**Kick-off: three-axis linear gantry robot for packing cells**

Our customer packs goods under contract in its own plants. It wants an XYZ linear gantry robot to move small products between trays. It runs the robots itself and pays for every repair, so worn parts must come off on site with hand tools, within an hour.

**Work**
- Travel 500 x 500 mm level and 100 mm vertical, with 2.5 kg at the tool.
- 500 mm/s on the level axes, reached within 0.4 s. Up to 500 mm/s vertically with an empty tool.
- Return to a taught point within 1 mm.
- After a power cut it finds its zero unaided. A load at rest may sink 10 mm at most when power goes.

**Place**
- It bolts to the customer's raised steel frame, whose beams can be set to suit.
- Footprint up to 1,050 x 850 mm. Moving parts may reach 150 mm below the mounting plane and 375 mm above it, overtravel included and cables aside.
- One person lifts it in: 13 kg at most.
- Dry, dusty hall, 10 to 35 °C. Open goods pass underneath, so no oil or grease on exposed surfaces. The customer fences the cell.

**Connections**
- The cabinets have 48 V stepper drives of up to 5 A and a 24 V control supply.
- Stock cables have M12 plugs for motors and encoders, and M8 for sensors. The customer supplies the cable chains.

**Business**
- 500 robots a year, at a build cost of no more than 2,400 euros each.
- We make plastic bearings and linear slides. Money for tools is short, so parts that are nearly alike should share them where they can. Our milling machines have three axes.

**Design reasoning**

## What has to move

I estimate 4.8 kg for the bridge, 1.6 kg for the cross slide and 0.2 kg for the vertical slide. With 2.5 kg of payload, X moves 9.1 kg and Y 4.3 kg. Reaching 500 mm/s in 0.4 s is 1.25 m/s². I assume a dry friction coefficient of 0.3.

| Axis | Force needed | Motor gives, running / peak |
|---|---|---|
| X | 9.1 x (1.25 + 0.3 x 9.81) = 38 N | 100 / 179 N |
| Y | 4.3 x (1.25 + 0.3 x 9.81) = 18 N, plus friction from the overhanging load | 100 / 179 N |
| Z | 2.7 x (9.81 + 1.25) = 30 N, plus guide friction | 50 / 70 N |

## Carrying the tool across 500 mm

**1. Two X rails with a bridge.** A single rail with a cantilever is cheaper. But 42 N acting 600 mm out, on tracks 40 mm apart, puts 42 x 600 / 40 = 630 N on the guides. The bridge wins.

**2. Rails 700 mm apart.** At the Y hard stop the slide's edge is 284.5 + 27 = 311.5 mm from the middle. The X carriage begins at 313.5 mm and the X end housings at 313 mm, so the slide still passes, with 1.5 mm to spare if the bridge is centred. Its slot nuts can slide, so check both ends before tightening.

**3. The bridge stands on edge.** The Z unit then bolts to an upright carriage, and the tracks lie 74 mm apart in height. The two tubular tracks alone have I = 2 x 59 x 37² = 162,000 mm⁴. They sag 0.03 mm under 42 N over 700 mm.

**4. One X motor drives both sides.** Driving one rail only would pull about 350 mm off the load's middle. A 100 mm carriage at 0.3 friction jams beyond 100 / (2 x 0.3) = 167 mm. Two motors would avoid that, but add a motor, a drive and the risk of skewing after lost steps. The cost limit decides, and the mass limit favours the same: one motor and a 10 mm cross shaft, 558 mm long. At 1 N m it twists 0.0074 rad, or 0.08 mm at the belt.

## Sliding without grease

**5. Plastic liners on hard-anodised tracks.** Recirculating ball guides need grease, which the open goods rule out. Acetal liners 29 mm long sit in zinc housings, four to a carriage. All twelve are alike on X and Y, so one mould serves.

**6. The right X carriage floats.** Its housings are bored oblong, giving 0.2 mm each way. Between steel frame and aluminium bridge, 15 K makes 700 x 11e-6 x 15 = 0.12 mm. The floating housings use the same casting as the fixed ones.

## Reaching 500 mm/s

**7. Toothed belts on X and Y.** A screw of 10 mm lead would have to turn at 3,000 rpm. A 14-tooth AT5 pulley feeds 70 mm a turn and needs 429 rpm. A 2 N m NEMA 23 stepper gives 2 / 0.01114 = 179 N without a gearbox.

**8. Tension and bearings.** The belts are set to 200 N, above the peak drive force. Each pulley therefore loads its two 6800 bearings with about 200 N each. The belt returns through the hollow rail. Its path is a whole number of pitches: 1,450 mm on X and 1,520 mm on Y. Tension draws both clamps inside the carriage.

**9. Moulded end housings.** Six ends a robot make 3,000 a year, enough for moulds in PA6-GF30. All four X caps come from one mould, with bosses for the motor arm. Only the cap that carries the arm gets inserts; in the other three, plain pins take their place and leave empty holes. A cap without the bosses would be 3 g lighter, but would need a mould of its own. Each housing splits near the shaft, so a complete spindle lifts out. Two M6 x 60 screws run through both halves into the tracks.

**10. Motors at the ends.** The X motor lies outside the left rail, which the width limit allows. The Y motor stands upright, because hanging down it would strike the X rail. An arm and plate, set by dowels, carry each of these two motors; the plate bore has 0.04 mm of play on its pilot.

## Keeping the load up

**11. Rack and pinion on Z.** The motor stays on the cross slide, so only the light slide rises and falls. A self-locking screw of 2 mm lead would need 15,000 rpm for 500 mm/s. The 14-tooth, module 1 pinion feeds 44 mm a turn, and 0.5 N m gives about 70 N. An outboard 685 bearing takes most of the tooth force off the motor shaft.

**12. A spring-applied brake.** A balance spring suits only one payload. The brake holds 0.32 / 0.007 = 46 N against 2.7 x 9.81 = 26.5 N. It sits behind the motor under a milled cover, with the encoder.

**13. An acetal rack.** It runs dry. Between end pins 256 mm apart it grows 0.33 mm more than the rail over 15 K. The lower pin carries the load; the upper one has a 4.5 mm hole round a 3 mm pin.

## Finding zero and plugging in

**14. One inductive switch an axis.** Each stays covered from its trip point to the hard stop, so the direction to zero is always known. X trips at 247 mm from mid stroke, Y at 261.5 mm and Z at 44 mm.

**15. Cables.** Each motor has two M12 sockets and each switch lead an M8 plug. The brake uses two pins of the 12-pin Z encoder socket. Rail slots, spare bracket holes and six threads on the Z adapter take the customer's chains.

## Making

- Extruded: rails, carriage plates, bridge brackets, toothed pulley bar.
- Injection moulded: end housings, liners, switch holders. The shaft openings widen toward the seam so that the cores release.
- Die-cast in zinc, then bored and tapped: bearing housings.
- Milled, every cut square to a face, so three axes do: motor arms and plates, Z housing, motor cover, end blocks, adapter.
- Sawn from flat bar, then drilled or milled: belt anchors, tensioners, clamps, switch flag.
- Sawn from ground bar and chamfered: cross shaft.
- Turned: pulley shafts and spacers. The pinion is also hobbed; the rack is cut from square bar.
- Bought: motors, brake, encoder, couplings, ball bearings, belts, switches, connectors, fasteners.

## Assembly and service

1. Snap the liners into their housings, and screw housings and belt anchor under each plate.
2. Slide carriage and slot nuts onto the rail. Fit housing bases, spindles, belt and caps, then tension the belt.
3. Fit the X motor, cross shaft and right-hand module.
4. Screw the brackets to the X carriages. Set the bridge, with its motor fitted, on their feet, run it end to end, and tighten.
5. Build the Z unit, set its side play, and bolt it to the Y carriage.
6. Home Z first.

To change X liners, release the six bridge screws and lift off the bridge. Then slacken the belt and free its ends, remove an idler housing and slide the carriage off. Pulleys are pressed on, so spindles are stocked complete.

## Check against the brief

| Target | Verdict |
|---|---|
| Travel 500 x 500 x 100 mm | Met; hard stops lie 20, 34.5 and 36 mm beyond each end |
| 2.5 kg payload | Motor force not shown on Z: 30 N of the 50 N leaves 20 N for guide friction, to be worked out for an off-centre load and then tested |
| 500 mm/s, 0.4 s | To be tested, also on Z with an empty tool; motor torque at speed decides |
| 1 mm return | Open: play in the Z guides alone can use up the 1 mm fore and aft. Either the rack force is shown to seat the rail, or the Z liners need a closer bore; then to be tested |
| Finds zero unaided | Met; Y must enter its overtravel |
| Sink of 10 mm from rest | To be tested; estimate 4.5 mm if the brake closes in 20 ms, but 10 mm at 30 ms, so its maker must state the time |
| Bolts to the raised frame | Met: M5 slot nuts enter the X rails' bottom slots through notches in the end housings. Four nuts to a rail come in the box, with screws that reach 5 mm above the mounting plane; the customer's beam thickness sets their length. The model shows neither |
| Footprint 1,050 x 850 mm | Met: 927 x 759 mm |
| 150 mm below, 375 mm above | Met: 118 and 326 mm at the Z hard stops |
| 13 kg | To be weighed; estimates run from 10.5 to 11.2 kg |
| No exposed grease | Met: the ball bearings are ordered with a seal on each side; the slides, belts and rack run dry |
| 10 to 35 °C | Met for the rack and frame expansion worked above |
| Dusty hall | Wear to be tested; the X and Y liners have dirt channels, the Z liners none |
| 48 V, 24 V, M12, M8 | Met for the motors, at 4.2 A or less, and for the connector sizes. The cabinet must add a brake output (24 V, 0.7 A to release, then 7 V), and the Z encoder cable needs 12 pins; the buyer has yet to agree to both |
| Hand tools, one hour | Hand tools met with complete spindles in stock, except at the Z drive: the pinion's bearing is pressed on and a glued magnet bars the brake, so pinion with bearing and motor with brake must be stocked too; the hour to be tested |
| 2,400 euros | Not costed; parts, tools and labour must be priced before release. One X motor, shared castings and liners, and moulded ends serve it |

**Weak spots**
- Fully lowered, the tool can shake 0.5 mm sideways. Fore and aft it has 0.5 mm each way, unless the rack force keeps the rail seated.
- If power fails during a fast descent, the load may travel some 45 mm if the brake closes in 20 ms, or 65 mm at 30 ms, and so into the overtravel. Ask the buyer whether the trays leave that room; if not, loaded descents must be slower.
- The Z cover has only 0.8 mm between each screw hole and the brake seat; a trial cut must show that this wall survives milling.
- The X motor hangs 7 mm below the mounting plane, so the frame must leave it room, which the buyer is to confirm.
- Belts and couplings are open and rely on the fence.

design.py (build123d, millimetres) builds the pieces and their assembly, and ends with product, the parts list, where each made piece names the folder of its shop programs. Its other words: bodies: what moves as one, the first standing still; joins: how the copies of a body hold; joints: a tree, each at 0 in the pose drawn; couples: gears, screws, belts and cables; cables: drawn only; order: each copy with the way it comes from, and how far; show: about six seconds of the product at work; stands: false if it is held, hung or bolted down; mounted: what a wall, door or bench holds; carries: the load of its use; yearly: how many are made in a year; spec: the ratings, loads, sizes and flows of such a product; drives: what moves each axis; tools: tool points with their payload. Part 1 of 3:

FILE: design.py
"""Three-axis gantry robot, 500 x 500 x 100 mm: two belt modules, a belt-driven bridge and a rack-driven slide."""
from dataclasses import dataclass
from math import acos, cos, degrees, pi, radians, sin, tan

from build123d import *


# A module's own frame: x across the rail, y up from the rail's back, z along the rail.
LEFT, RIGHT, DOWN, UP, BACK, AHEAD = (-1, 0, 0), (1, 0, 0), (0, -1, 0), (0, 1, 0), (0, 0, -1), (0, 0, 1)
BOTH = (1, -1)
STANDING = (Align.CENTER, Align.CENTER, Align.MIN)
HANGING = (Align.CENTER, Align.CENTER, Align.MAX)
PITCH = {2: 0.4, 2.5: 0.45, 3: 0.5, 4: 0.7, 5: 0.8, 6: 1.0, 12: 1.0}
CLEAR = {3: 3.4, 4: 4.5, 5: 5.5, 6: 6.6}
DRAFT = 0.6
SLOPE = tan(radians(DRAFT))

# Axes
X_STROKE, Y_STROKE, Z_STROKE = 500, 500, 100
X_POSE, Y_POSE, Z_POSE = -177, 90, 11  # from mid stroke
RAIL_CENTRES = 700
FRAME_H = 90  # height of the user's frame

# Belt rails
X_RAIL_L, Y_RAIL_L = 640, 669  # each belt's way is a whole number of pitches, so tension draws its clamps inside the carriage
X_TRACK, Y_TRACK = 20, 37  # half the distance between the tracks
TRACK_D, TRACK_BORE, TRACK_H, DECK_H = 10, 5, 30, 26.5
TRACK_OUT = 1  # from the rail's side to the middle of a track
RAIL_WALL = 2.2
SLOT_MOUTH, SLOT_LIP, SLOT_W, SLOT_DEPTH, SIDE_SLOT_H = 5.2, 1.8, 9, 6, 12  # T-slot 5, for M5 slot nuts
X_SLOTS, Y_SLOTS = (0,), (-24, 0, 24)  # in the back
NECK_FOOT, NECK_TOP, TRACK_THREAD_L = 6.5, 4.5, 18

# Belt drive, AT5 x 16 to ISO 17396; an AT tooth's width is that of its tip
BELT_PITCH, BELT_W, BELT_BACK, BELT_TOOTH_H, BELT_TOOTH_W, BELT_FLANK = 5, 16, 1.5, 1.2, 2.5, 25
PULLEY_TEETH, PULLEY_D, PULLEY_W, PULLEY_BORE = 14, 21.06, 18, 12
AXIS_H = 21.5
SHAFT_D, SHAFT_END_D = 10, 9.98
SHAFT_SEAT_D, SHAFT_BODY_D, SHAFT_BODY_L = 10.01, 12.02, 19  # bearing seats ground m5; the pulley's seat has a straight knurl
SHAFT_CHAMFER = 0.5
BALL_BEARING_D, BALL_BEARING_W, BALL_BEARING_SPLIT = 19, 5, 12.9  # bearing 6800
SEAT_END = SHAFT_BODY_L / 2 + BALL_BEARING_W
COLLAR_D, COLLAR_SINK, COLLAR_EDGE = 14, (14.3, 1.5), 0.8  # the pulley is pressed up to a collar that lies in its counterbore
COLLAR_AT = COLLAR_SINK[1] - PULLEY_W / 2
COUPLING_D, COUPLING_L, HUB_L, HUB_SCREW_AT, HUB_SCREW_SEAT = 30, 32, 11, 10, 4
COUPLING_AT, X_MOTOR_COUPLING_AT = 50, 44  # from the middle of the rail
CROSS_SHAFT_L = RAIL_CENTRES - 2 * (COUPLING_AT + COUPLING_L - HUB_L)

# End housings
X_HOUSING_W, Y_HOUSING_W, HOUSING_H, HOUSING_R = 74, 98, 43, 1.5
BASE_L, X_CAP_L, Y_CAP_L = 22, 30, 33
AXIS_TO_END = 27
WALL, END_WALL, ROOT_R = 2.5, 3, 0.8
NOTCH_W, NOTCH_R = 9.6, 2  # as high as the rail's bottom slot: the slot nuts that bolt the robot down slide in through it
SADDLE_IN, SADDLE_OUT, SADDLE_OPENING, SHAFT_OPENING = 11.4, 16, 15.5, 11
SLEEVE_D, HEAD_BOSS_D, HEAD_BORE, HEAD_DEPTH = 11.5, 15, 10.5, 6
PEG_L = 3
X_ARM_HOLES, Y_ARM_HOLES, ARM_INSET = 31, 24, 6
INSERT_D, INSERT_L, INSERT_THREAD_L, INSERT_WAIST_D, INSERT_COVER = 6, 12, 10.8, 5, 2
DOWEL_D, DOWEL_PRESS, DOWEL_SLIP, DOWEL_REACH, DOWEL_FLOAT = 4, 3.98, 4.02, 5, 0.6  # the dowels that centre the motors

# Carriages
CARRIAGE_L, X_PLATE_T, Y_PLATE_T = 100, 6, 8
RELIEF_W, RELIEF_DEPTH = 21, 0.5
LOW_HEAD_SINK = (11, 4.2)
PLATE_LINE_AT, PLATE_LINE_OUT, PLATE_LINE_R = 8, 3, 0.4  # fine lines along the plate: from its middle, and outside each track
LINER_PLAY = 0.25  # on the bare track, with room for its hard anodising
Z_SIDE_PLAY = 0.15  # across the outer flanks of the bare Z tracks; the housings are set to it before they are screwed tight
FLOAT, LUG_W, LUG_H, LINER_MOUTH = 0.2, 3, 0.6, 0.2
CHANNELS, CHANNEL_D, CHANNEL_DEPTH, CHANNEL_FROM, CHANNEL_STEP = 7, 2, 0.3, -60, 35


@dataclass(frozen=True)
class Guide:
    """Sizes of a bearing housing, measured from the middle of its track."""
    length: float
    inner: float
    outer: float
    top: float
    bottom: float
    bore: float
    thread: int
    hole_out: float
    hole_pitch: float


ROUND = Guide(length=29, inner=9.5, outer=16.5, top=9, bottom=7.5, bore=12.5, thread=6, hole_out=10, hole_pitch=16)
SQUARE = Guide(length=19, inner=6, outer=12, top=6.5, bottom=6, bore=9.5, thread=4, hole_out=7.5, hole_pitch=10)
PLATE_H = TRACK_H + ROUND.top
GUIDE_AT = (CARRIAGE_L - ROUND.length) / 2
INNER_HOLE, OUTER_HOLE = GUIDE_AT - ROUND.hole_pitch / 2, GUIDE_AT + ROUND.hole_pitch / 2

# Belt ends: a toothed clamp locks each in a tensioner, which slides in between the bearing housings and is drawn toward the anchor.
ANCHOR_SCREW_AT, ANCHOR_RECESS_D = 15, 10
ANCHOR_L, ANCHOR_WEB, TAKE_UP = 40, 2.5, 2.5
TENSIONER_L, TENSIONER_W, TENSIONER_T, TENSION_SCREW_OUT = 24, 20, 6, 5.5
TENSIONER_FROM, TENSIONER_TOP = ANCHOR_L / 2 + TAKE_UP, PLATE_H + RELIEF_DEPTH
CLAMP_FROM, CLAMP_FLOOR, CLAMP_T, CLAMP_TEETH, CLAMP_PLAY = 20, 27.5, 4.5, 6, 0.3
LOCK_SCREW_L, LOCK_THREAD_L = 16, 8  # jacks against the anchor and locks the setting
CLAMP_GAP_DEPTH, CLAMP_FLANK = 1.25, 30  # the cutter's flank, for the belt's 25 degrees
CLAMP_PIN_D, CLAMP_PIN_H, CLAMP_PINS_AT = 2, 29.5, (30, 40)

# Bridge brackets
BRACKET_W, FOOT_L, FOOT_T, POST_AT, POST_T, FOOT_SCREW_AT = 73, 50, 10, 21, 12, 8
X_TOP = PLATE_H + X_PLATE_T
BRIDGE_H = X_TOP + FOOT_T + Y_HOUSING_W / 2

# Motors and their mounts
NEMA23_W, NEMA23_HOLES, NEMA23_PILOT, NEMA23_SHAFT, NEMA23_SHAFT_L = 56.4, 47.14, 38.1, 6.35, 20.6
NEMA17_W, NEMA17_HOLES, NEMA17_PILOT, NEMA17_SHAFT, NEMA17_SHAFT_L = 42.3, 31, 22, 5, 24
MOTOR_L, MOTOR_FLANGE, ENCODER_L, Z_MOTOR_L, Z_MOTOR_CAP, Z_ENCODER_L = 100, 5, 28, 70, 10, 32
SOCKET_FROM_END, SOCKET_OUT, Z_SOCKET_OUT, SOCKET_COLLAR, SOCKET_L = 12, 12, 11, 3, 13
RATING_PLATE, RATING_PLATE_AT, Z_RATING_PLATE_AT = (26, 0.3, 11), 42, 22
ARM_T, MOUNT_AT, MOUNT_T, MOUNT_SCREW_OUT = 15, 77, 10, 14
MOUNT_DOWEL_OUT, MOUNT_DOWEL_L = 6, 16

# Z unit
Z_RAIL_L, Z_TRACK, Z_TRACK_W, Z_TRACK_H, Z_FOOT_W, Z_FOOT_T = 264, 15, 5, 7.5, 27, 4
ADAPTER_T, ADAPTER_GROOVE, ADAPTER_GROOVE_DEPTH, ACCESSORY_AT = 8, 21.5, 0.8, 31
SPACER_D, SPACER_L = 8, 7
Y_TOP = PLATE_H + Y_PLATE_T
Z_HOUSING_W, Z_HOUSING_L, Z_HOUSING_T, Z_SEAM_DEPTH = 54, 76, 24, 0.4
Z_SEAT = Z_TRACK_H + SQUARE.top
Z_FRONT = Z_SEAT + Z_HOUSING_T
Z_GUIDE_AT = (Z_HOUSING_L - SQUARE.length) / 2
Z_HOLE_OUT = Z_TRACK + SQUARE.hole_out
CHEEK_T, CHEEK_L, CHEEK_BACK = 8, 37.4, -4
PINION_ROOM_D = 18
# The pinion's far end runs in a bearing 685, which takes most of the tooth force off the motor's shaft
Z_BEARING_BORE, Z_BEARING_SPLIT, Z_BEARING_D, Z_BEARING_W = 5, 6.9, 11, 5
JOURNAL_D, JOURNAL_AT, JOURNAL_NECK_D = 5.005, 9, 6.5  # ground k5
Z_BEARING_SEAT, Z_BEARING_FLOAT, BOSS_T, BOSS_L, BOSS_BACK = 11.01, 1, 8, 14, 10.6
MODULE, PINION_TEETH, PINION_SHIFT, BACKLASH = 1, 14, 0.3, 0.1
PINION_W, PINION_HUB_D, PINION_HUB_L, SET_SCREWS_AT, SHAFT_FLAT = 8, 12, 20, (7, 19), 2
PINION_BORE, PINION_BORE_L, PINION_DRILL, PINION_DRILL_L = NEMA17_SHAFT + 0.02, 21.5, 4.8, 22.5
PINION_D = MODULE * (PINION_TEETH + 2 + 2 * PINION_SHIFT)
RACK_W, RACK_FLOOR, RACK_GAPS, RACK_SCREWS = 8, 3, 75, (-80, 0, 80)
RACK_LINE = RACK_FLOOR + RACK_W - MODULE
PINION_H = RACK_LINE + MODULE * (PINION_TEETH / 2 + PINION_SHIFT)
BLOCK_BACK, BLOCK_T, BLOCK_L, BLOCK_OVER, BLOCK_R = -4, 20, 12, 8, 2
# The pocket is a T: its stem guides the rail's foot, and the set screws clamp the tracks onto its two ledges
POCKET_W, POCKET_H, POCKET_STEM_W, POCKET_BACK, POCKET_R, LEDGE_R, POCKET_DEPTH = 38, 11.3, Z_FOOT_W + 0.3, -1, 1.7, 0.7, 8.8
LEDGE_H, BLOCK_SCREW_OUT = Z_TRACK_H - Z_TRACK_W / 2, 15.5
KEY_SLOT_AT, KEY_SLOT_W, KEY_SLOT_DEPTH = 5, 8, 14
PIN_D, PIN_SEAT_D = 3, 2.98
FLAG_W, FLAG_L, FLAG_OUT, FLAG_GAP, FLAG_SCREW_AT, FLAG_EARLY = 4, 45, -6.5, 0.7, 15, 6
Z_SWITCH_AT, Z_SWITCH_FACE, Z_SWITCH_HOLES, SWITCH_GROOVE_W, SWITCH_GROOVE_END = -21, 7.5, (0, 7), 8.4, -10.5
EDGE = 0.5

# The Z motor's rear cover holds a thin spring-applied brake and, behind it, the encoder
Z_MOTOR_REAR, Z_TAIL_END, REAR_SPIGOT_L, REAR_THREAD_L = 40, 61, 2, 7
BRAKE_D, BRAKE_L, BRAKE_COIL_L, BRAKE_BORE, BRAKE_HOLES, BRAKE_NOTCH_D = 39, 14, 10, 9, 33, 5.5
BRAKE_PLATE_D, BRAKE_DISC_D, BRAKE_DISC_T, BRAKE_GAP, BRAKE_POST_D = 38, 27, 1.5, 0.1, 4
BRAKE_HUB_D, BRAKE_COLLAR_D, BRAKE_COLLAR_L, BRAKE_COLLAR_GAP = 8, 12, 4, 0.2
MAGNET_D, MAGNET_T, MAGNET_GAP, CHIP_W, CHIP_T, SENSOR_D, SENSOR_T, SENSOR_HOLES = 8, 2, 0.8, 5, 1, 20, 1.6, 16
BRAKE_SEAT, BRAKE_SEAT_L, COVER_ROOM_D, SENSOR_SEAT, SENSOR_SEAT_L = BRAKE_D + 0.04, BRAKE_L + 1, 34, SENSOR_D + 0.1, 1
WIRE_WAY_D, WIRE_WAY_OUT, WIRE_WAY_UP, SOCKET_WAY_L, SOCKET_TAP_L, INNER_LEAD_T = 6, 16, 13, 16, 14, 1.2
COVER_CORNER, SOCKET_COLLAR_D = 2, 18

# Home switches
SWITCH_L, SWITCH_W, SWITCH_T, SWITCH_HOLES = 22, 8, 5.5, 7
SWITCH_SEAT, SWITCH_RECESS_D = 3, 4.2  # the screw heads lie below the sensing face
HOLDER_T, HOLDER_SCREW_AT, SWITCH_UP = 4.5, 17, 5.5
SWITCH_FROM_END = 23  # of the rail: a bearing housing still covers the switch at the hard stop; Y homes in its overtravel
LEAD_D, PLUG_L, PLUG_R = 2.4, 38, 4.5
PLUG_COLLAR_AT, PLUG_COLLAR_R = 30, 3.5  # keeps the threaded sleeve captive


@dataclass(frozen=True)
class Holes:
    """Like holes: their mouths and direction, diameter, depth, and counterbore (diameter, depth) or countersink."""
    name: str
    at: list
    way: tuple
    d: float
    depth: float
    through: bool = True
    tapped: bool = False
    reamed: bool = False
    sink: tuple = None
    cone: float = 0

    @property
    def core(self):
        return self.d - PITCH[self.d]

    @property
    def core_depth(self):
        return self.depth + 3 * PITCH[self.d]

    def seats(self):
        """Where the screws of these holes bear."""
        return [facing(Vector(p) + Vector(self.way) * (self.sink[1] if self.sink else 0), -Vector(self.way)) for p in self.at]


def facing(point, way):
    return Plane(point, z_dir=way).location


def corners(x, y, z):
    return [(i * x, y, k * z) for i in BOTH for k in BOTH]


def drill(*groups):
    """Cuts the holes into the piece that is being built."""
    for h in groups:
        with Locations(*[facing(p, h.way) for p in h.at]):
            Cylinder(h.d / 2, h.depth, align=STANDING, mode=Mode.SUBTRACT)
            if h.tapped and not h.through:
                Cylinder(h.core / 2, h.core_depth, align=STANDING, mode=Mode.SUBTRACT)
            if h.reamed and not h.through:
                with Locations((0, 0, h.depth)):  # the drill's point
                    Cone(h.d / 2 - 0.1, 0, 0.3 * h.d, align=STANDING, mode=Mode.SUBTRACT)
            if h.sink:
                Cylinder(h.sink[0] / 2, h.sink[1], align=STANDING, mode=Mode.SUBTRACT)
            if h.cone:
                Cone(h.cone / 2, h.d / 2, (h.cone - h.d) / 2, align=STANDING, mode=Mode.SUBTRACT)


def field(x0, x1, y0, y1, radius=0, mode=Mode.ADD):
    """A rectangle between limits, in the sketch that is being drawn."""
    with Locations(((x0 + x1) / 2, (y0 + y1) / 2)):
        if radius:
            RectangleRounded(abs(x1 - x0), abs(y1 - y0), radius, mode=mode)
        else:
            Rectangle(abs(x1 - x0), abs(y1 - y0), mode=mode)


def outline(*points, mode=Mode.ADD):
    """A polygon through the points, whichever way round they run."""
    area = sum(a[0] * b[1] - b[0] * a[1] for a, b in zip(points, points[1:] + points[:1]))
    Polygon(*(points if area > 0 else points[::-1]), align=None, mode=mode)


def level(y):
    """The plane at height y of a module; its sketch axes are the module's z and x."""
    return Plane.ZX.offset(y)


# ---------------------------------------------------------------- rails

def rail_section(track, slots):
    side = track - TRACK_OUT
    floor, roof = SLOT_DEPTH + RAIL_WALL, DECK_H - RAIL_WALL
    low, high = SIDE_SLOT_H - SLOT_W / 2, SIDE_SLOT_H + SLOT_W / 2
    beside = SLOT_W / 2 + RAIL_WALL
    with BuildSketch() as section:
        field(-side, side, 0, DECK_H)
        # Hollow for the returning belt
        field(floor - side, side - floor, floor, roof, mode=Mode.SUBTRACT)
        field(RAIL_WALL - side, side - RAIL_WALL, high + RAIL_WALL, roof, mode=Mode.SUBTRACT)
        for s in BOTH:
            outline((s * (track - NECK_FOOT), DECK_H), (s * side, DECK_H), (s * side, TRACK_H), (s * (track - NECK_TOP), TRACK_H))
            with Locations((s * track, TRACK_H)):
                Circle(TRACK_D / 2)
                Circle(TRACK_BORE / 2, mode=Mode.SUBTRACT)
            field(s * side, s * (side - SLOT_LIP), SIDE_SLOT_H - SLOT_MOUTH / 2, SIDE_SLOT_H + SLOT_MOUTH / 2, mode=Mode.SUBTRACT)
            field(s * (side - SLOT_LIP), s * (side - SLOT_DEPTH), low, high, mode=Mode.SUBTRACT)
            field(s * (max(slots) + beside), s * (side - RAIL_WALL), RAIL_WALL, low - RAIL_WALL, mode=Mode.SUBTRACT)
            if max(slots):
                web = max(slots) - beside
                field(s * beside, s * web, RAIL_WALL, floor, mode=Mode.SUBTRACT)
                field(s * web, s * (web + RAIL_WALL), floor, roof)
        for x in slots:
            field(x - SLOT_MOUTH / 2, x + SLOT_MOUTH / 2, 0, SLOT_LIP, mode=Mode.SUBTRACT)
            field(x - SLOT_W / 2, x + SLOT_W / 2, SLOT_LIP, SLOT_DEPTH, mode=Mode.SUBTRACT)
        fillet([v for v in section.vertices() if v.Y < roof + 0.1], 0.4)
    return section.sketch


def track_threads(track, length):
    return [Holes("track bores", [(s * track, TRACK_H, end * length / 2) for s in BOTH], (0, 0, -end), 6, TRACK_THREAD_L, through=False, tapped=True) for end in BOTH]


def make_rail(track, slots, length):
    with BuildPart() as rail:
        extrude(rail_section(track, slots), length / 2, both=True)
        drill(*track_threads(track, length))
    return rail.part


def make_x_rail():
    return make_rail(X_TRACK, X_SLOTS, X_RAIL_L)


def make_y_rail():
    return make_rail(Y_TRACK, Y_SLOTS, Y_RAIL_L)


# ---------------------------------------------------------------- end housings
# The seam lies at z = 0; the base reaches back to the rail, the cap outward.

def housing_section(width, inset=0):
    with BuildSketch() as section:
        field(inset - width / 2, width / 2 - inset, inset, HOUSING_H - inset, HOUSING_R)
        if width == X_HOUSING_W:
            wall = 0.8 * inset  # thinner under the returning belt
            field(-NOTCH_W / 2 - wall, NOTCH_W / 2 + wall, -SLOT_DEPTH, SLOT_DEPTH + wall, NOTCH_R + wall, Mode.SUBTRACT)
    return section.sketch


def arm_points(out, z):
    return [(s * out, y, z) for s in BOTH for y in (ARM_INSET, HOUSING_H - ARM_INSET)]


def post(d, tip, root, mode=Mode.ADD):
    """A drafted round post or core, d across at the height of its tip."""
    with Locations(facing((0, 0, tip), AHEAD if root > tip else BACK)):
        Cone(d / 2, d / 2 + abs(root - tip) * SLOPE, abs(root - tip), align=STANDING, mode=mode)


def saddle_section(tip, root):
    grow = abs(root - tip) * SLOPE
    with BuildSketch(level(WALL / 2)) as ribs:
        for s in BOTH:
            outline((tip, s * SADDLE_IN), (tip, s * SADDLE_OUT), (root, s * (SADDLE_OUT + grow)), (root, s * (SADDLE_IN - grow)))
    return ribs.sketch


def shaft_way(d, axis):
    """A round opening on the shaft's axis that widens out to the seam."""
    with BuildSketch(Plane.YZ) as way:
        with BuildLine():
            ThreePointArc((AXIS_H + d / 2, axis), (AXIS_H, axis + d / 2), (AXIS_H - d / 2, axis))
            Polyline((AXIS_H - d / 2, axis), (AXIS_H - d / 2 - 0.3, 0), (AXIS_H + d / 2 + 0.3, 0), (AXIS_H + d / 2, axis))
        make_face()
    return way.sketch


def base_skin(width, track):
    with BuildPart() as skin:
        extrude(housing_section(width), BASE_L, taper=DRAFT)
        with BuildSketch(Plane.XY.offset(BASE_L)):  # pegs that enter the rail's side slots
            with Locations(*[(s * (track - TRACK_OUT - (SLOT_LIP + SLOT_DEPTH) / 2), SIDE_SLOT_H) for s in BOTH]):
                RectangleRounded(SLOT_DEPTH - SLOT_LIP - 0.3, SLOT_W - 0.3, 0.8)
        extrude(amount=PEG_L, taper=6)
        mirror(about=Plane.XY, mode=Mode.REPLACE)
    return skin.part


def make_base(width, track, cap_length):
    axis, floor = cap_length - AXIS_TO_END, END_WALL - BASE_L
    with BuildPart() as base:
        with BuildPart(mode=Mode.PRIVATE) as room:
            extrude(housing_section(width, WALL), -floor, taper=DRAFT)
            fillet(room.edges().group_by(Axis.Z)[-1], ROOT_R)
            mirror(about=Plane.XY, mode=Mode.REPLACE)
        add(base_skin(width, track))
        add(room.part, mode=Mode.SUBTRACT)
        # Bearing saddles; their tips pilot the cap
        extrude(saddle_section(0, floor), HOUSING_H - WALL, dir=UP)
        with BuildSketch():
            for s in BOTH:
                field(s * SADDLE_IN, s * SADDLE_OUT, WALL + 0.15, HOUSING_H - WALL - 0.15)
        extrude(amount=axis, taper=3)
        with Locations(*[(s * track, TRACK_H) for s in BOTH]):
            Cylinder(SLEEVE_D / 2 + 0.15, axis, align=STANDING, mode=Mode.SUBTRACT)
            post(SLEEVE_D, 0, floor)
            post(CLEAR[6], -BASE_L, 0, Mode.SUBTRACT)
        with Locations(facing((0, AXIS_H, axis), RIGHT)):
            Cylinder(BALL_BEARING_D / 2, 2 * SEAT_END + 0.2, mode=Mode.SUBTRACT)
            Cylinder(SADDLE_OPENING / 2, 2 * X_TRACK + HEAD_BOSS_D, mode=Mode.SUBTRACT)
            Cylinder(SHAFT_OPENING / 2, width, mode=Mode.SUBTRACT)
        with BuildSketch(Plane.XY.offset(-BASE_L)):  # belt windows
            with Locations(*[(0, AXIS_H + s * PULLEY_D / 2) for s in BOTH]):
                RectangleRounded(BELT_W + 2, 4.6, 1)
        extrude(amount=END_WALL + ROOT_R, taper=-DRAFT, mode=Mode.SUBTRACT)
    return base.part


def make_x_housing_base():
    return make_base(X_HOUSING_W, X_TRACK, X_CAP_L)


def make_y_housing_base():
    return make_base(Y_HOUSING_W, Y_TRACK, Y_CAP_L)


def cap_skin(width, track, length, arm_holes):
    with BuildPart() as skin:
        extrude(housing_section(width), length, taper=DRAFT)
        fillet(skin.edges().group_by(Axis.Z)[-1], ROOT_R)
        with Locations(*[(s * track, TRACK_H) for s in BOTH]):
            post(HEAD_BORE, length - HEAD_DEPTH, length, Mode.SUBTRACT)
        with BuildSketch(Plane.XY.offset(length)):  # a hole and a slot for the arm's dowels, level with the shaft
            with Locations((arm_holes, AXIS_H)):
                Circle(DOWEL_SLIP / 2)
            with Locations((-arm_holes, AXIS_H)):
                SlotCenterToCenter(DOWEL_FLOAT, DOWEL_SLIP)
        extrude(amount=-DOWEL_REACH - 0.5, mode=Mode.SUBTRACT)
    return skin.part


def make_cap(width, track, length, arm_holes, inserts=True):
    axis, floor = length - AXIS_TO_END, length - END_WALL
    with BuildPart() as cap:
        with BuildPart(mode=Mode.PRIVATE) as room:
            extrude(housing_section(width, WALL), floor, taper=DRAFT)
            fillet(room.edges().group_by(Axis.Z)[-1], ROOT_R)
            extrude(saddle_section(axis, floor), HOUSING_H - WALL, dir=UP, mode=Mode.SUBTRACT)
            with Locations(*[(s * track, TRACK_H) for s in BOTH]):
                post(SLEEVE_D, 0, floor, Mode.SUBTRACT)
                post(HEAD_BOSS_D, floor - HEAD_DEPTH, floor, Mode.SUBTRACT)
                post(CLEAR[6], length - HEAD_DEPTH, 0)
            with Locations(*arm_points(arm_holes, 0)):
                post(2 * INSERT_D, length - INSERT_L - INSERT_COVER, floor, Mode.SUBTRACT)
            with Locations(*[(s * arm_holes, AXIS_H) for s in BOTH]):
                post(DOWEL_D + 2 * WALL, length - DOWEL_REACH - WALL, floor, Mode.SUBTRACT)
            # Webs tie the upper insert bosses to the screw bosses.
            with Locations(*[Vector(s * track, TRACK_H) + Vector(s * (arm_holes - track), HOUSING_H - ARM_INSET - TRACK_H).normalized() * HEAD_BOSS_D / 2 for s in BOTH]):
                post(5, floor - HEAD_DEPTH, floor, Mode.SUBTRACT)
        add(cap_skin(width, track, length, arm_holes))
        add(room.part, mode=Mode.SUBTRACT)
        if inserts:
            insert = insert_blank()
            with Locations(*arm_points(arm_holes, length)):  # moulded round the inserts
                add(insert, mode=Mode.SUBTRACT)
        else:
            with Locations(*arm_points(arm_holes, 0)):  # plain pins stand in the mould instead
                post(INSERT_D, length - INSERT_L, length, Mode.SUBTRACT)
        extrude(shaft_way(BALL_BEARING_D, axis), SEAT_END + 0.1, both=True, mode=Mode.SUBTRACT)
        extrude(shaft_way(SADDLE_OPENING, axis), X_TRACK + HEAD_BOSS_D / 2, both=True, mode=Mode.SUBTRACT)
        # The shaft may leave an X housing on either side, a Y housing on one.
        extrude(shaft_way(SHAFT_OPENING, axis), width / 2, dir=LEFT, both=width == X_HOUSING_W, mode=Mode.SUBTRACT)
    return cap.part


def make_x_housing_cap():
    """From the motor cap's mould, without inserts."""
    return make_cap(X_HOUSING_W, X_TRACK, X_CAP_L, X_ARM_HOLES, inserts=False)


def make_x_motor_cap():
    """The X housing cap with inserts for the motor arm."""
    return make_cap(X_HOUSING_W, X_TRACK, X_CAP_L, X_ARM_HOLES)


def make_y_housing_cap():
    return make_cap(Y_HOUSING_W, Y_TRACK, Y_CAP_L, Y_ARM_HOLES)


# ---------------------------------------------------------------- pulleys and shafts

def belt_tooth(play=0.0, over=0.0):
    """Corners of an AT5 tooth that points to -x from the belt's land."""
    tip = BELT_TOOTH_W / 2 + play
    root = tip + (BELT_TOOTH_H + over) * tan(radians(BELT_FLANK))
    return (-BELT_TOOTH_H - play, -tip), (over, -root), (over, root), (-BELT_TOOTH_H - play, tip)


def pulley_section():
    with BuildSketch() as section:
        Circle(PULLEY_D / 2)
        with PolarLocations(PULLEY_D / 2, PULLEY_TEETH):
            outline(*belt_tooth(0.05, 0.2), mode=Mode.SUBTRACT)
        fillet(section.vertices(), 0.4)
    return section.sketch


def make_pulley():
    with BuildPart() as pulley:
        extrude(pulley_section(), PULLEY_W / 2, both=True)
        drill(Holes("counterbore", [(0, 0, -PULLEY_W / 2)], AHEAD, *COLLAR_SINK),
              *[Holes("bore", [(0, 0, z)], way, PULLEY_BORE, PULLEY_W, cone=PULLEY_BORE + 2 * EDGE) for z, way in ((PULLEY_W / 2, BACK), (COLLAR_AT, AHEAD))])
    return pulley.part


def shaft_half(end):
    """(radius, z) from a shaft's end in to the shoulder of its bearing."""
    c = SHAFT_CHAMFER
    if end > SEAT_END:
        tip = [(SHAFT_END_D / 2 - c, end), (SHAFT_END_D / 2, end - c), (SHAFT_END_D / 2, SEAT_END + 1.5), (SHAFT_SEAT_D / 2, SEAT_END + 0.5)]
    else:
        tip = [(SHAFT_SEAT_D / 2 - c, end), (SHAFT_SEAT_D / 2, end - c)]
    return tip + [(SHAFT_SEAT_D / 2, SHAFT_BODY_L / 2)]


# (radius, z) between the two bearings: lead-in, pulley seat and collar
SHAFT_BODY = [(SHAFT_BODY_D / 2 - 0.3, SHAFT_BODY_L / 2), (SHAFT_BODY_D / 2, SHAFT_BODY_L / 2 - 0.8), (SHAFT_BODY_D / 2, COLLAR_AT), (COLLAR_D / 2, COLLAR_AT),
              (COLLAR_D / 2, COLLAR_EDGE - SHAFT_BODY_L / 2), (COLLAR_D / 2 - COLLAR_EDGE, -SHAFT_BODY_L / 2)]


def make_shaft(ahead, behind):
    with BuildPart() as shaft:
        with BuildSketch(Plane.XZ):
            outline((0, ahead), *shaft_half(ahead), *SHAFT_BODY, *[(r, -z) for r, z in shaft_half(behind)[::-1]], (0, -behind))
        revolve(axis=Axis.Z)
    return shaft.part


IDLER_ENDS = (SEAT_END, SEAT_END)
DRIVE_ENDS = (COUPLING_AT + HUB_L, SEAT_END)
THROUGH_ENDS = (X_MOTOR_COUPLING_AT + HUB_L, COUPLING_AT + HUB_L)


def make_idler_axle():
    return make_shaft(*IDLER_ENDS)


def make_drive_shaft():
    return make_shaft(*DRIVE_ENDS)


def make_through_shaft():
    return make_shaft(*THROUGH_ENDS)


def make_cross_shaft():
    with BuildPart() as shaft:
        Cylinder(SHAFT_D / 2, CROSS_SHAFT_L)
        chamfer(shaft.edges().filter_by(GeomType.CIRCLE), SHAFT_CHAMFER)
    return shaft.part


# ---------------------------------------------------------------- sliding guides

def guide_threads(g):
    return Holes("fixing threads", [(g.hole_out, g.top, s * g.hole_pitch / 2) for s in BOTH], DOWN, g.thread, g.top + g.bottom, tapped=True)


def guide_blank(g):
    """A bearing housing without bore and threads; the die parts at the height of the track."""
    with BuildPart() as blank:
        with BuildSketch(level(0)):
            field(-g.length / 2, g.length / 2, -g.inner, g.outer, 1)
        extrude(amount=g.top, taper=1.2)
        with BuildSketch(Plane.XZ) as lower:
            field(0, g.outer, -g.length / 2, g.length / 2)
            fillet(lower.vertices().group_by(Axis.X)[-1], 1)
        extrude(amount=g.bottom, taper=1.2)
        with BuildSketch(Plane.XZ.offset(-g.top)):  # cored between the threads
            with Locations(((g.bore / 2 + g.outer) / 2, 0)):
                RectangleRounded(g.outer - g.bore / 2 - 3.6, g.hole_pitch - g.thread - 3, 1)
        extrude(amount=g.top + g.bottom - 3, taper=2, mode=Mode.SUBTRACT)
        with BuildSketch(Plane.XZ.offset(-g.top)):  # window for the liner's lug
            RectangleRounded(LUG_W + 0.9, LUG_W + 0.5, 0.4)
        extrude(amount=g.top - g.bore / 2 + 1.5, taper=3, mode=Mode.SUBTRACT)
    return blank.part


def make_guide(g, sideways=0.0):
    with BuildPart() as housing:
        add(guide_blank(g))
        with BuildSketch():
            if sideways:
                SlotCenterToCenter(2 * sideways, g.bore)
            else:
                Circle(g.bore / 2)
        extrude(amount=g.length, both=True, mode=Mode.SUBTRACT)
        drill(Holes("lead-in", [(0, 0, g.length / 2)], BACK, g.bore - 1, 1, cone=g.bore + 2 * EDGE), guide_threads(g))
    return housing.part


def make_bearing_housing():
    return make_guide(ROUND)


def make_floating_housing():
    return make_guide(ROUND, FLOAT)


def make_z_bearing_housing():
    return make_guide(SQUARE)


def liner_bore(g):
    with BuildSketch() as bore:
        if g is ROUND:
            Circle((TRACK_D + LINER_PLAY) / 2)
            with PolarLocations((TRACK_D - CHANNEL_D) / 2 + CHANNEL_DEPTH, CHANNELS, CHANNEL_FROM, CHANNELS * CHANNEL_STEP):  # dirt channels between the ribs
                Circle(CHANNEL_D / 2)
        else:
            with Locations(((Z_SIDE_PLAY - LINER_PLAY) / 2, 0)):  # the outer flank guides, the inner one runs clear
                Rectangle(Z_TRACK_W + LINER_PLAY, Z_TRACK_W + LINER_PLAY)
    return bore.sketch


def make_guide_liner(g):
    """Parallel inside and out, so that it seats and bears over its whole length."""
    with BuildPart() as liner:
        with BuildSketch():
            Circle(g.bore / 2)
            add(liner_bore(g), mode=Mode.SUBTRACT)
            field(-g.bore, LINER_MOUTH, -g.bore, LINER_MOUTH, mode=Mode.SUBTRACT)  # open toward the rail's neck
        extrude(amount=g.length / 2, both=True)
        with BuildSketch():
            field(-LUG_W / 2, LUG_W / 2, g.bore / 2 - 0.5, g.bore / 2 + LUG_H)
        extrude(amount=LUG_W / 2, both=True)
        chamfer(liner.edges().filter_by(Axis.X).group_by(Axis.Y)[-1], 0.3)
    return liner.part


def make_liner():
    return make_guide_liner(ROUND)


def make_z_liner():
    return make_guide_liner(SQUARE)


# ---------------------------------------------------------------- carriages

def plate_section(track, thickness):
    with BuildSketch() as section:
        field(-track - ROUND.outer, track + ROUND.outer, PLATE_H, PLATE_H + thickness, EDGE)
        field(-RELIEF_W / 2, RELIEF_W / 2, PLATE_H - 1, TENSIONER_TOP, 0.4, Mode.SUBTRACT)
        with Locations(*[(s * x, PLATE_H + thickness) for s in BOTH for x in (PLATE_LINE_AT, track + PLATE_LINE_OUT)]):
            Circle(PLATE_LINE_R, mode=Mode.SUBTRACT)
    return section.sketch


def plate_holes(track, thickness, loaded=BOTH):
    out, top = track + ROUND.hole_out, PLATE_H + thickness
    return [Holes("housing screws", corners(out, top, INNER_HOLE), DOWN, CLEAR[6], thickness, sink=LOW_HEAD_SINK),
            Holes("load screws", [(s * out, top, end * OUTER_HOLE) for s in BOTH for end in loaded], DOWN, CLEAR[6], thickness),
            Holes("anchor screws", [(0, top, s * ANCHOR_SCREW_AT) for s in BOTH], DOWN, CLEAR[5], thickness, sink=(ANCHOR_RECESS_D, top - TENSIONER_TOP - ANCHOR_WEB))]


X_HOLE_OUT = X_TRACK + ROUND.hole_out
# Every housing has two screws: the bracket's are the second ones at the rear.
X_FRONT_SCREWS = Holes("front screws", [(s * X_HOLE_OUT, X_TOP, -OUTER_HOLE) for s in BOTH], DOWN, CLEAR[6], X_PLATE_T, sink=LOW_HEAD_SINK)
X_PLATE_HOLES = plate_holes(X_TRACK, X_PLATE_T, loaded=(1,)) + [
    X_FRONT_SCREWS,
    Holes("bracket threads", [(s * X_HOLE_OUT, X_TOP, FOOT_SCREW_AT) for s in BOTH], DOWN, 4, X_PLATE_T, tapped=True)]
Y_PLATE_HOLES = plate_holes(Y_TRACK, Y_PLATE_T)


def make_plate(track, thickness, holes):
    with BuildPart() as plate:
        extrude(plate_section(track, thickness), CARRIAGE_L / 2, both=True)
        drill(*holes)
    return plate.part


def make_x_carriage_plate():
    return make_plate(X_TRACK, X_PLATE_T, X_PLATE_HOLES)


def make_y_carriage_plate():
    return make_plate(Y_TRACK, Y_PLATE_T, Y_PLATE_HOLES)


TENSION_H = TENSIONER_TOP - TENSIONER_T / 2
ANCHOR_HOLES = [
    Holes("fixing threads", [(0, TENSIONER_TOP, s * ANCHOR_SCREW_AT) for s in BOTH], DOWN, 5, TENSIONER_T, tapped=True),
    *[Holes("tension threads", [(s * TENSION_SCREW_OUT, TENSION_H, end * ANCHOR_L / 2) for s in BOTH], (0, 0, -end), 3, 12, through=False, tapped=True) for end in BOTH]]
TENSION_HOLES = Holes("tension screws", [(s * TENSION_SCREW_OUT, TENSION_H, TENSIONER_FROM + TENSIONER_L) for s in BOTH], BACK, CLEAR[3], TENSIONER_L)
LOCK_HOLES = [Holes("lock screw", [(0, TENSION_H, TENSIONER_FROM + TENSIONER_L)], BACK, CLEAR[3], TENSIONER_L - LOCK_THREAD_L, through=False),
              Holes("lock thread", [(0, TENSION_H, TENSIONER_FROM)], AHEAD, 3, LOCK_THREAD_L, tapped=True)]


def clamp_pin_holes(width):
    return Holes("clamp pins", [(width / 2, CLAMP_PIN_H, z) for z in CLAMP_PINS_AT], LEFT, CLAMP_PIN_D, width)


def make_belt_anchor():
    with BuildPart() as anchor:
        with Locations((0, TENSION_H, 0)):
            Box(TENSIONER_W, TENSIONER_T, ANCHOR_L)
        drill(*ANCHOR_HOLES)
    return anchor.part


def tensioner_section():
    with BuildSketch() as section:
        field(-TENSIONER_W / 2, TENSIONER_W / 2, CLAMP_FLOOR, TENSIONER_TOP)
        field(-BELT_W / 2 - CLAMP_PLAY, BELT_W / 2 + CLAMP_PLAY, CLAMP_FLOOR, TENSIONER_TOP - TENSIONER_T, mode=Mode.SUBTRACT)
    return section.sketch


def make_belt_tensioner():
    with BuildPart() as channel:
        extrude(Plane.XY.offset(TENSIONER_FROM) * tensioner_section(), TENSIONER_L)
        drill(TENSION_HOLES, *LOCK_HOLES, clamp_pin_holes(TENSIONER_W))
    return channel.part


def clamp_section():
    floor = BELT_TOOTH_W / 2
    mouth = floor + CLAMP_GAP_DEPTH * tan(radians(CLAMP_FLANK))
    with BuildSketch(Plane.YZ) as section:
        field(CLAMP_FLOOR, CLAMP_FLOOR + CLAMP_T, CLAMP_FROM, CLAMP_FROM + CLAMP_TEETH * BELT_PITCH)
        with Locations(*[(CLAMP_FLOOR + CLAMP_T, CLAMP_FROM + (k + 0.5) * BELT_PITCH) for k in range(CLAMP_TEETH)]):
            outline((-CLAMP_GAP_DEPTH, -floor), (0, -mouth), (0, mouth), (-CLAMP_GAP_DEPTH, floor), mode=Mode.SUBTRACT)
    return section.sketch


def make_belt_clamp():
    with BuildPart() as clamp:
        extrude(clamp_section(), BELT_W / 2, both=True)
        drill(clamp_pin_holes(BELT_W))
    return clamp.part


# ---------------------------------------------------------------- bridge brackets and motor mounts

POST_HOLE_OUT = 26
BRACKET_HOLES = [
    Holes("heel screws", [(s * X_HOLE_OUT, X_TOP + FOOT_T, OUTER_HOLE) for s in BOTH], DOWN, CLEAR[6], FOOT_T),
    Holes("toe screws", [(s * X_HOLE_OUT, X_TOP + FOOT_T, FOOT_SCREW_AT) for s in BOTH], DOWN, CLEAR[4], FOOT_T, cone=8.96),
    Holes("rail screws", [(s * POST_HOLE_OUT, BRIDGE_H + y, POST_AT + POST_T) for s in BOTH for y in Y_SLOTS], BACK, CLEAR[5], POST_T, sink=(9.5, 5.4))]


def bracket_section():
    with BuildSketch(Plane.YZ) as section:
        field(X_TOP, X_TOP + FOOT_T, 0, FOOT_L)
        field(X_TOP, BRIDGE_H + Y_HOUSING_W / 2, POST_AT, POST_AT + POST_T)
        fillet(section.vertices(), 1)
    return section.sketch


def make_bridge_bracket():
    with BuildPart() as bracket:
        extrude(bracket_section(), BRACKET_W / 2, both=True)
        drill(*BRACKET_HOLES)
    return bracket.part


# A mount's frame: z along the pulley shaft toward the motor, x toward the arm.
# Two dowels set the arm on the cap, two more the plate on the arm, and the plate's bore takes the motor's pilot.
ARM_MID = AXIS_TO_END + ARM_T / 2
ARM_THREADS = Holes("plate threads", [(ARM_MID, s * MOUNT_SCREW_OUT, MOUNT_AT) for s in BOTH], BACK, 5, 14, through=False, tapped=True)
ARM_DOWEL_HOLES = Holes("plate dowels", [(ARM_MID, s * MOUNT_DOWEL_OUT, MOUNT_AT) for s in BOTH], BACK, DOWEL_SLIP, MOUNT_DOWEL_L - MOUNT_T + 1.5,
                        through=False, reamed=True, cone=DOWEL_D + 0.6)
MOTOR_AT = MOUNT_AT + MOUNT_T
MOUNT_BORE = NEMA23_PILOT + 0.04  # NEMA 23 pilot
MOUNT_HOLES = [
    Holes("arm screws", [(ARM_MID, s * MOUNT_SCREW_OUT, MOTOR_AT) for s in BOTH], BACK, CLEAR[5], MOUNT_T, sink=(9.5, 5.2)),
    Holes("NEMA 23 threads", [(i * NEMA23_HOLES / 2, k * NEMA23_HOLES / 2, MOTOR_AT) for i in BOTH for k in BOTH], BACK, 4, MOUNT_T, tapped=True),
    Holes("dowels", [(ARM_MID, s * MOUNT_DOWEL_OUT, MOTOR_AT) for s in BOTH], BACK, DOWEL_PRESS, MOUNT_T, reamed=True)]


def arm_screws(out):
    return Holes("housing screws", [(AXIS_TO_END + ARM_T, y - AXIS_H, x) for x, y, _ in arm_points(out, 0)], LEFT, CLEAR[4], ARM_T, sink=(8, 4.5))


def arm_dowels(out):
    return Holes("housing dowels", [(AXIS_TO_END + ARM_T, 0, s * out) for s in BOTH], LEFT, DOWEL_PRESS, ARM_T, reamed=True)


def make_arm(out):
    with BuildPart() as arm:
        with BuildSketch(Plane.YZ.offset(AXIS_TO_END)):
            field(-HOUSING_H / 2, HOUSING_H / 2, -out - ARM_INSET, MOUNT_AT)
        extrude(amount=ARM_T)
        drill(arm_screws(out), arm_dowels(out), ARM_THREADS, ARM_DOWEL_HOLES)
    return arm.part


def make_x_motor_arm():
    return make_arm(X_ARM_HOLES)


def make_y_motor_arm():
    return make_arm(Y_ARM_HOLES)


def make_motor_plate():
    with BuildPart() as plate:
        with BuildSketch(Plane.XY.offset(MOUNT_AT)):
            field(-NEMA23_W / 2, AXIS_TO_END + ARM_T, -NEMA23_W / 2, NEMA23_W / 2, 1)
        extrude(amount=MOUNT_T)
        drill(Holes("pilot bore", [(0, 0, MOTOR_AT)], BACK, MOUNT_BORE, MOUNT_T, cone=MOUNT_BORE + 2 * EDGE), *MOUNT_HOLES)
    return plate.part


# ---------------------------------------------------------------- Z unit

ADAPTER_W, ADAPTER_TOP = 2 * (Y_TRACK + ROUND.outer), Y_TOP + ADAPTER_T
SPACER_AT = Z_GUIDE_AT + SQUARE.hole_pitch / 2
ADAPTER_HOLES = [
    Holes("carriage screws", corners(Y_TRACK + ROUND.hole_out, ADAPTER_TOP, OUTER_HOLE), DOWN, CLEAR[6], ADAPTER_T, sink=LOW_HEAD_SINK),
    Holes("Z unit screws", corners(SPACER_AT, Y_TOP, Z_HOLE_OUT), UP, CLEAR[4], ADAPTER_T, sink=(8, 4.2)),
    Holes("accessory threads", [(x, ADAPTER_TOP, s * ACCESSORY_AT) for x in (-SPACER_AT, 0, SPACER_AT) for s in BOTH], DOWN, 4, ADAPTER_T, tapped=True)]


def vee(x, top, depth, mode=Mode.ADD):
    """The section of a V-groove, in the sketch that is being drawn."""
    outline((x - depth, top), (x, top - depth), (x + depth, top), mode=mode)


def adapter_section():
    with BuildSketch() as section:
        field(-ADAPTER_W / 2, ADAPTER_W / 2, Y_TOP, ADAPTER_TOP)
        for s in BOTH:
            vee(s * ADAPTER_GROOVE, ADAPTER_TOP, ADAPTER_GROOVE_DEPTH, Mode.SUBTRACT)
    return section.sketch


def make_z_adapter():
    with BuildPart() as plate:
        extrude(adapter_section(), CARRIAGE_L / 2, both=True)
        drill(*ADAPTER_HOLES)
    return plate.part


def make_z_spacer():
    with BuildPart() as spacer:
        Cylinder(SPACER_D / 2, SPACER_L, align=HANGING)
        chamfer(spacer.edges().filter_by(GeomType.CIRCLE), 0.3)
        Hole(CLEAR[4] / 2)
    return spacer.part


CHEEK_AT = Z_HOUSING_W / 2 - CHEEK_T
Z_PILOT_D, Z_PILOT_DEPTH = NEMA17_PILOT + 0.05, 2.5  # NEMA 17 pilot
Z_GUIDE_SCREWS = Holes("guide screws", corners(Z_HOLE_OUT, Z_FRONT, Z_GUIDE_AT - SQUARE.hole_pitch / 2), DOWN, CLEAR[4], Z_HOUSING_T, sink=(7.5, 4.2))
Z_LONG_SCREWS = Holes("long motor screws", [(-Z_HOUSING_W / 2, PINION_H + NEMA17_HOLES / 2, s * NEMA17_HOLES / 2) for s in BOTH], RIGHT, CLEAR[3], Z_HOUSING_W, sink=(6, 27.8))
Z_CHEEK_SCREWS = Holes("short motor screws", [(CHEEK_AT, PINION_H - NEMA17_HOLES / 2, s * NEMA17_HOLES / 2) for s in BOTH], RIGHT, CLEAR[3], CHEEK_T)
PINION_ROOM = Holes("pinion room", [(Z_HOUSING_W / 2, PINION_H, 0)], LEFT, PINION_ROOM_D, Z_HOUSING_W / 2 + JOURNAL_AT, through=False)
Z_BEARING_ROOM = Holes("bearing seat", [(-JOURNAL_AT, PINION_H, 0)], LEFT, Z_BEARING_SEAT, Z_BEARING_W + Z_BEARING_FLOAT, through=False, cone=Z_BEARING_SEAT + 0.6)
Z_SWITCH_THREADS = Holes("switch threads", [(FLAG_OUT, Z_SEAT + SWITCH_T, Z_SWITCH_AT - x) for x in Z_SWITCH_HOLES], UP, 2, 5.5, through=False, tapped=True)

def make_z_housing():
    with BuildPart() as housing:
        with BuildSketch(level(Z_SEAT)):
            RectangleRounded(Z_HOUSING_L, Z_HOUSING_W, 1)
        extrude(amount=Z_HOUSING_T)
        chamfer(housing.edges().group_by(Axis.Y)[-1], EDGE)
        with BuildSketch(level(CHEEK_BACK)):  # cheek for the motor's rear screws
            field(-CHEEK_L / 2, CHEEK_L / 2, CHEEK_AT, Z_HOUSING_W / 2)
        extrude(amount=Z_SEAT - CHEEK_BACK)
        with BuildSketch(level(BOSS_BACK)):  # boss round the pinion's bearing
            field(-BOSS_L / 2, BOSS_L / 2, -JOURNAL_AT - BOSS_T, -JOURNAL_AT, 1)
        extrude(amount=Z_SEAT - BOSS_BACK)
        with BuildSketch(level(Z_SEAT)):  # way for the key to the set screw
            with Locations((Z_HOUSING_L / 4, KEY_SLOT_AT)):
                SlotCenterToCenter(Z_HOUSING_L / 2, KEY_SLOT_W)
        extrude(amount=KEY_SLOT_DEPTH, mode=Mode.SUBTRACT)
        with BuildSketch(level(Z_SEAT)):  # the switch lies flush in this groove, its face clear of bearing housing and pinion
            with Locations((SWITCH_GROOVE_END - Z_HOUSING_L / 2, FLAG_OUT)):
                SlotCenterToCenter(Z_HOUSING_L, SWITCH_GROOVE_W)
        extrude(amount=SWITCH_T, mode=Mode.SUBTRACT)
        with BuildSketch():
            vee(0, Z_FRONT, Z_SEAM_DEPTH)
        extrude(amount=Z_HOUSING_L / 2, both=True, mode=Mode.SUBTRACT)
        drill(Holes("pilot", PINION_ROOM.at, LEFT, Z_PILOT_D, Z_PILOT_DEPTH, cone=Z_PILOT_D + 2 * EDGE))
        drill(PINION_ROOM, Z_BEARING_ROOM, Z_GUIDE_SCREWS, Z_LONG_SCREWS, Z_CHEEK_SCREWS, Z_SWITCH_THREADS)
    return housing.part


# The Z motor's frame: z from its front face to the rear, y toward the sockets.
BRAKE_COLLAR_AT = Z_MOTOR_REAR + BRAKE_L + BRAKE_COLLAR_GAP
SENSOR_AT = Z_TAIL_END + MAGNET_T + MAGNET_GAP + CHIP_T
COVER_L, COVER_FLOOR, Z_SOCKET_AT = Z_MOTOR_L - Z_MOTOR_REAR, SENSOR_AT + SENSOR_T, Z_MOTOR_L - SOCKET_FROM_END
COVER_MOUTH = [(0, 0, Z_MOTOR_REAR)]
COVER_ROOMS = [Holes("brake seat", COVER_MOUTH, AHEAD, BRAKE_SEAT, BRAKE_SEAT_L, through=False, cone=BRAKE_SEAT + 0.6),
               Holes("wiring room", COVER_MOUTH, AHEAD, COVER_ROOM_D, COVER_FLOOR - SENSOR_SEAT_L - Z_MOTOR_REAR, through=False),
               Holes("encoder seat", COVER_MOUTH, AHEAD, SENSOR_SEAT, COVER_FLOOR - Z_MOTOR_REAR, through=False)]
WIRE_WAYS = Holes("wire ways", [(s * WIRE_WAY_OUT, WIRE_WAY_UP, Z_MOTOR_REAR) for s in BOTH], AHEAD, WIRE_WAY_D, Z_SOCKET_AT - Z_MOTOR_REAR, through=False)
COVER_SCREWS = Holes("cover screws", [(s * NEMA17_HOLES / 2, -NEMA17_HOLES / 2, Z_MOTOR_L) for s in BOTH], BACK, 3.2, COVER_L, sink=(6, 5))
SENSOR_THREADS = Holes("encoder threads", [(s * SENSOR_HOLES / 2, 0, COVER_FLOOR) for s in BOTH], AHEAD, 2, Z_MOTOR_L - COVER_FLOOR, tapped=True)
# M12 x 1 for the sockets, IEC 61076-2-101
COVER_THREADS = Holes("socket threads", [(s * Z_SOCKET_OUT, NEMA17_W / 2 + SOCKET_COLLAR, Z_SOCKET_AT) for s in BOTH], DOWN, 12, SOCKET_TAP_L, tapped=True)
SOCKET_WAYS = Holes("socket ways", COVER_THREADS.at, DOWN, COVER_THREADS.core, SOCKET_WAY_L, through=False)


def make_z_motor_cover():
    with BuildPart() as cover:
        with BuildSketch(Plane.XY.offset(Z_MOTOR_REAR)) as section:
            Rectangle(NEMA17_W, NEMA17_W)
            chamfer(section.vertices(), COVER_CORNER)
        extrude(amount=COVER_L)
        with BuildSketch(Plane.XY.offset(Z_SOCKET_AT)):  # the corners stay square under the collars
            field(-NEMA17_W / 2, NEMA17_W / 2, 0, NEMA17_W / 2)
        extrude(amount=SOCKET_COLLAR_D / 2, both=True)
        with BuildSketch(level(NEMA17_W / 2)):
            with Locations(*[(Z_SOCKET_AT, s * Z_SOCKET_OUT) for s in BOTH]):
                Circle(SOCKET_COLLAR_D / 2)
        extrude(amount=SOCKET_COLLAR)
        drill(*COVER_ROOMS, WIRE_WAYS, COVER_SCREWS, SENSOR_THREADS, SOCKET_WAYS, COVER_THREADS)
    return cover.part


def pinion_tooth():
    angle = radians(20)
    pitch_r = MODULE * PINION_TEETH / 2
    base_r, tip_r = pitch_r * cos(angle), PINION_D / 2
    half = (MODULE * (pi / 2 + 2 * PINION_SHIFT * tan(angle)) - BACKLASH) / (2 * pitch_r) + tan(angle) - angle
    flank = []
    for k in range(7):
        r = base_r + (tip_r - base_r) * (k / 6) ** 2
        roll = acos(base_r / r)
        flank.append((r * cos(half - tan(roll) + roll), r * sin(half - tan(roll) + roll)))
    other = [(x, -y) for x, y in flank]
    with BuildSketch() as tooth:
        with BuildLine():
            Spline(*other)
            ThreePointArc(other[-1], (tip_r, 0), flank[-1])
            Spline(*flank[::-1])
            Polyline(flank[0], (base_r - 2, flank[0][1]), (base_r - 2, other[0][1]), other[0])
        make_face()
    return tooth.sketch


PINION_THREADS = Holes("set screw threads", [(PINION_HUB_D / 2, 0, z) for z in SET_SCREWS_AT], LEFT, 3, 4.5, tapped=True)
PINION_END, JOURNAL_END = PINION_W / 2 + PINION_HUB_L, -JOURNAL_AT - Z_BEARING_W


def make_pinion():
    hub, neck, journal, bore, drilled = PINION_HUB_D / 2, JOURNAL_NECK_D / 2, JOURNAL_D / 2, PINION_BORE / 2, PINION_DRILL / 2
    with BuildPart() as pinion:
        with BuildSketch():
            Circle(PINION_D / 2 - 2.25 * MODULE)
            with PolarLocations(0, PINION_TEETH):
                add(pinion_tooth())
        extrude(amount=PINION_W / 2, both=True)
        with BuildSketch(Plane.XZ):  # hub, neck and journal
            outline((0, PINION_END), (hub - 0.3, PINION_END), (hub, PINION_END - 0.3), (hub, 0), (neck, 0), (neck, -JOURNAL_AT), (journal, -JOURNAL_AT),
                    (journal, JOURNAL_END + 0.3), (journal - 0.3, JOURNAL_END), (0, JOURNAL_END))
        revolve(axis=Axis.Z)
        with BuildSketch(Plane.XZ):  # reamed bore for the motor's shaft
            with Locations((0, PINION_END)):
                outline((0, 0), (bore + 0.3, 0), (bore, -0.3), (bore, -PINION_BORE_L), (drilled, -PINION_BORE_L), (drilled, -PINION_DRILL_L),
                        (0, -PINION_DRILL_L - 0.3 * PINION_DRILL))
        revolve(axis=Axis.Z, mode=Mode.SUBTRACT)
        drill(PINION_THREADS)
    return pinion.part


END_PIN_AT = (Z_RAIL_L - BLOCK_OVER) / 2
RACK_HOLES = [Holes("screw pilots", [(0, RACK_FLOOR, z) for z in RACK_SCREWS], UP, 1.6, 4.6, through=False),
              Holes("lower pin, which carries the load", [(0, RACK_FLOOR, -END_PIN_AT)], UP, 3.1, RACK_W),
              Holes("upper pin, with room for the rack to grow", [(0, RACK_FLOOR, END_PIN_AT)], UP, 4.5, RACK_W)]


def make_rack():
    half, lean = (pi * MODULE / 2 + BACKLASH) / 2, tan(radians(20)) * MODULE
    with BuildPart() as rack:
        with BuildSketch(Plane.YZ):
            field(RACK_FLOOR, RACK_FLOOR + RACK_W, -Z_RAIL_L / 2, Z_RAIL_L / 2)
            with Locations((RACK_LINE, 0)), GridLocations(0, pi * MODULE, 1, RACK_GAPS):
                outline((-1.25 * MODULE, 1.25 * lean - half), (MODULE, -half - lean), (MODULE, half + lean), (-1.25 * MODULE, half - 1.25 * lean), mode=Mode.SUBTRACT)
        extrude(amount=RACK_W / 2, both=True)
        drill(*RACK_HOLES)
    return rack.part


# The flag reaches the switch's face just before the top of the stroke, and covers it from there to the hard stop.
FLAG_AT, FLAG_H = Z_SWITCH_AT + Z_SWITCH_FACE + FLAG_EARLY - (Z_STROKE + FLAG_L) / 2, Z_SEAT - FLAG_GAP - Z_FOOT_T
FLAG_THREADS = Holes("fixing threads", [(0, 0, s * FLAG_SCREW_AT) for s in BOTH], UP, 2, 5, through=False, tapped=True)


def make_switch_flag():
    with BuildPart() as flag:
        with BuildSketch(level(0)):
            Rectangle(FLAG_L, FLAG_W)
        extrude(amount=FLAG_H)
        drill(FLAG_THREADS)
    return flag.part


Z_RAIL_HOLES = [Holes("rack screws", [(0, 0, z) for z in RACK_SCREWS], UP, 2.6, RACK_FLOOR),
                Holes("end pins", [(0, 0, s * END_PIN_AT) for s in BOTH], UP, 3.1, RACK_FLOOR),
                Holes("flag screws", [(FLAG_OUT, 0, FLAG_AT + s * FLAG_SCREW_AT) for s in BOTH], UP, 2.2, Z_FOOT_T)]


def z_rail_section():
    with BuildSketch() as section:
        field(-Z_FOOT_W / 2, Z_FOOT_W / 2, 0, Z_FOOT_T)
        field(-RACK_W / 2 - 0.15, RACK_W / 2 + 0.15, RACK_FLOOR, Z_FOOT_T, mode=Mode.SUBTRACT)
        for s in BOTH:
            outline((s * (Z_FOOT_W / 2 - 4), Z_FOOT_T), (s * Z_FOOT_W / 2, Z_FOOT_T), (s * Z_FOOT_W / 2, Z_TRACK_H))
            with Locations((s * Z_TRACK, Z_TRACK_H)):
                Rectangle(Z_TRACK_W, Z_TRACK_W)
        fillet(section.vertices(), 0.4)
    return section.sketch


def make_z_rail():
    with BuildPart() as rail:
        extrude(z_rail_section(), Z_RAIL_L / 2, both=True)
        drill(*Z_RAIL_HOLES)
    return rail.part


# An end block's frame: z = 0 on the face that the rail enters.
BLOCK_FRONT = BLOCK_BACK + BLOCK_T
BLOCK_SET_SCREWS = Holes("set screw threads", [(s * BLOCK_SCREW_OUT, BLOCK_FRONT, BLOCK_OVER / 2) for s in BOTH], DOWN, 4, 7, tapped=True)
BLOCK_PIN = Holes("cross pin", [(0, BLOCK_FRONT, BLOCK_OVER / 2)], DOWN, PIN_SEAT_D, BLOCK_T, reamed=True)
TOOL_THREADS = Holes("tool threads", [(s * Z_HOLE_OUT, BLOCK_BACK + BLOCK_T / 2, BLOCK_L) for s in BOTH], BACK, 4, 7, through=False, tapped=True)


def block_pocket():
    with BuildSketch() as pocket:
        field(-POCKET_W / 2, POCKET_W / 2, LEDGE_H, POCKET_H, POCKET_R)
        field(-POCKET_STEM_W / 2, POCKET_STEM_W / 2, POCKET_BACK, POCKET_H, POCKET_R)
        fillet([v for v in pocket.vertices() if abs(v.Y - LEDGE_H) < 0.01 and abs(v.X) < Z_TRACK], LEDGE_R)
    return pocket.sketch
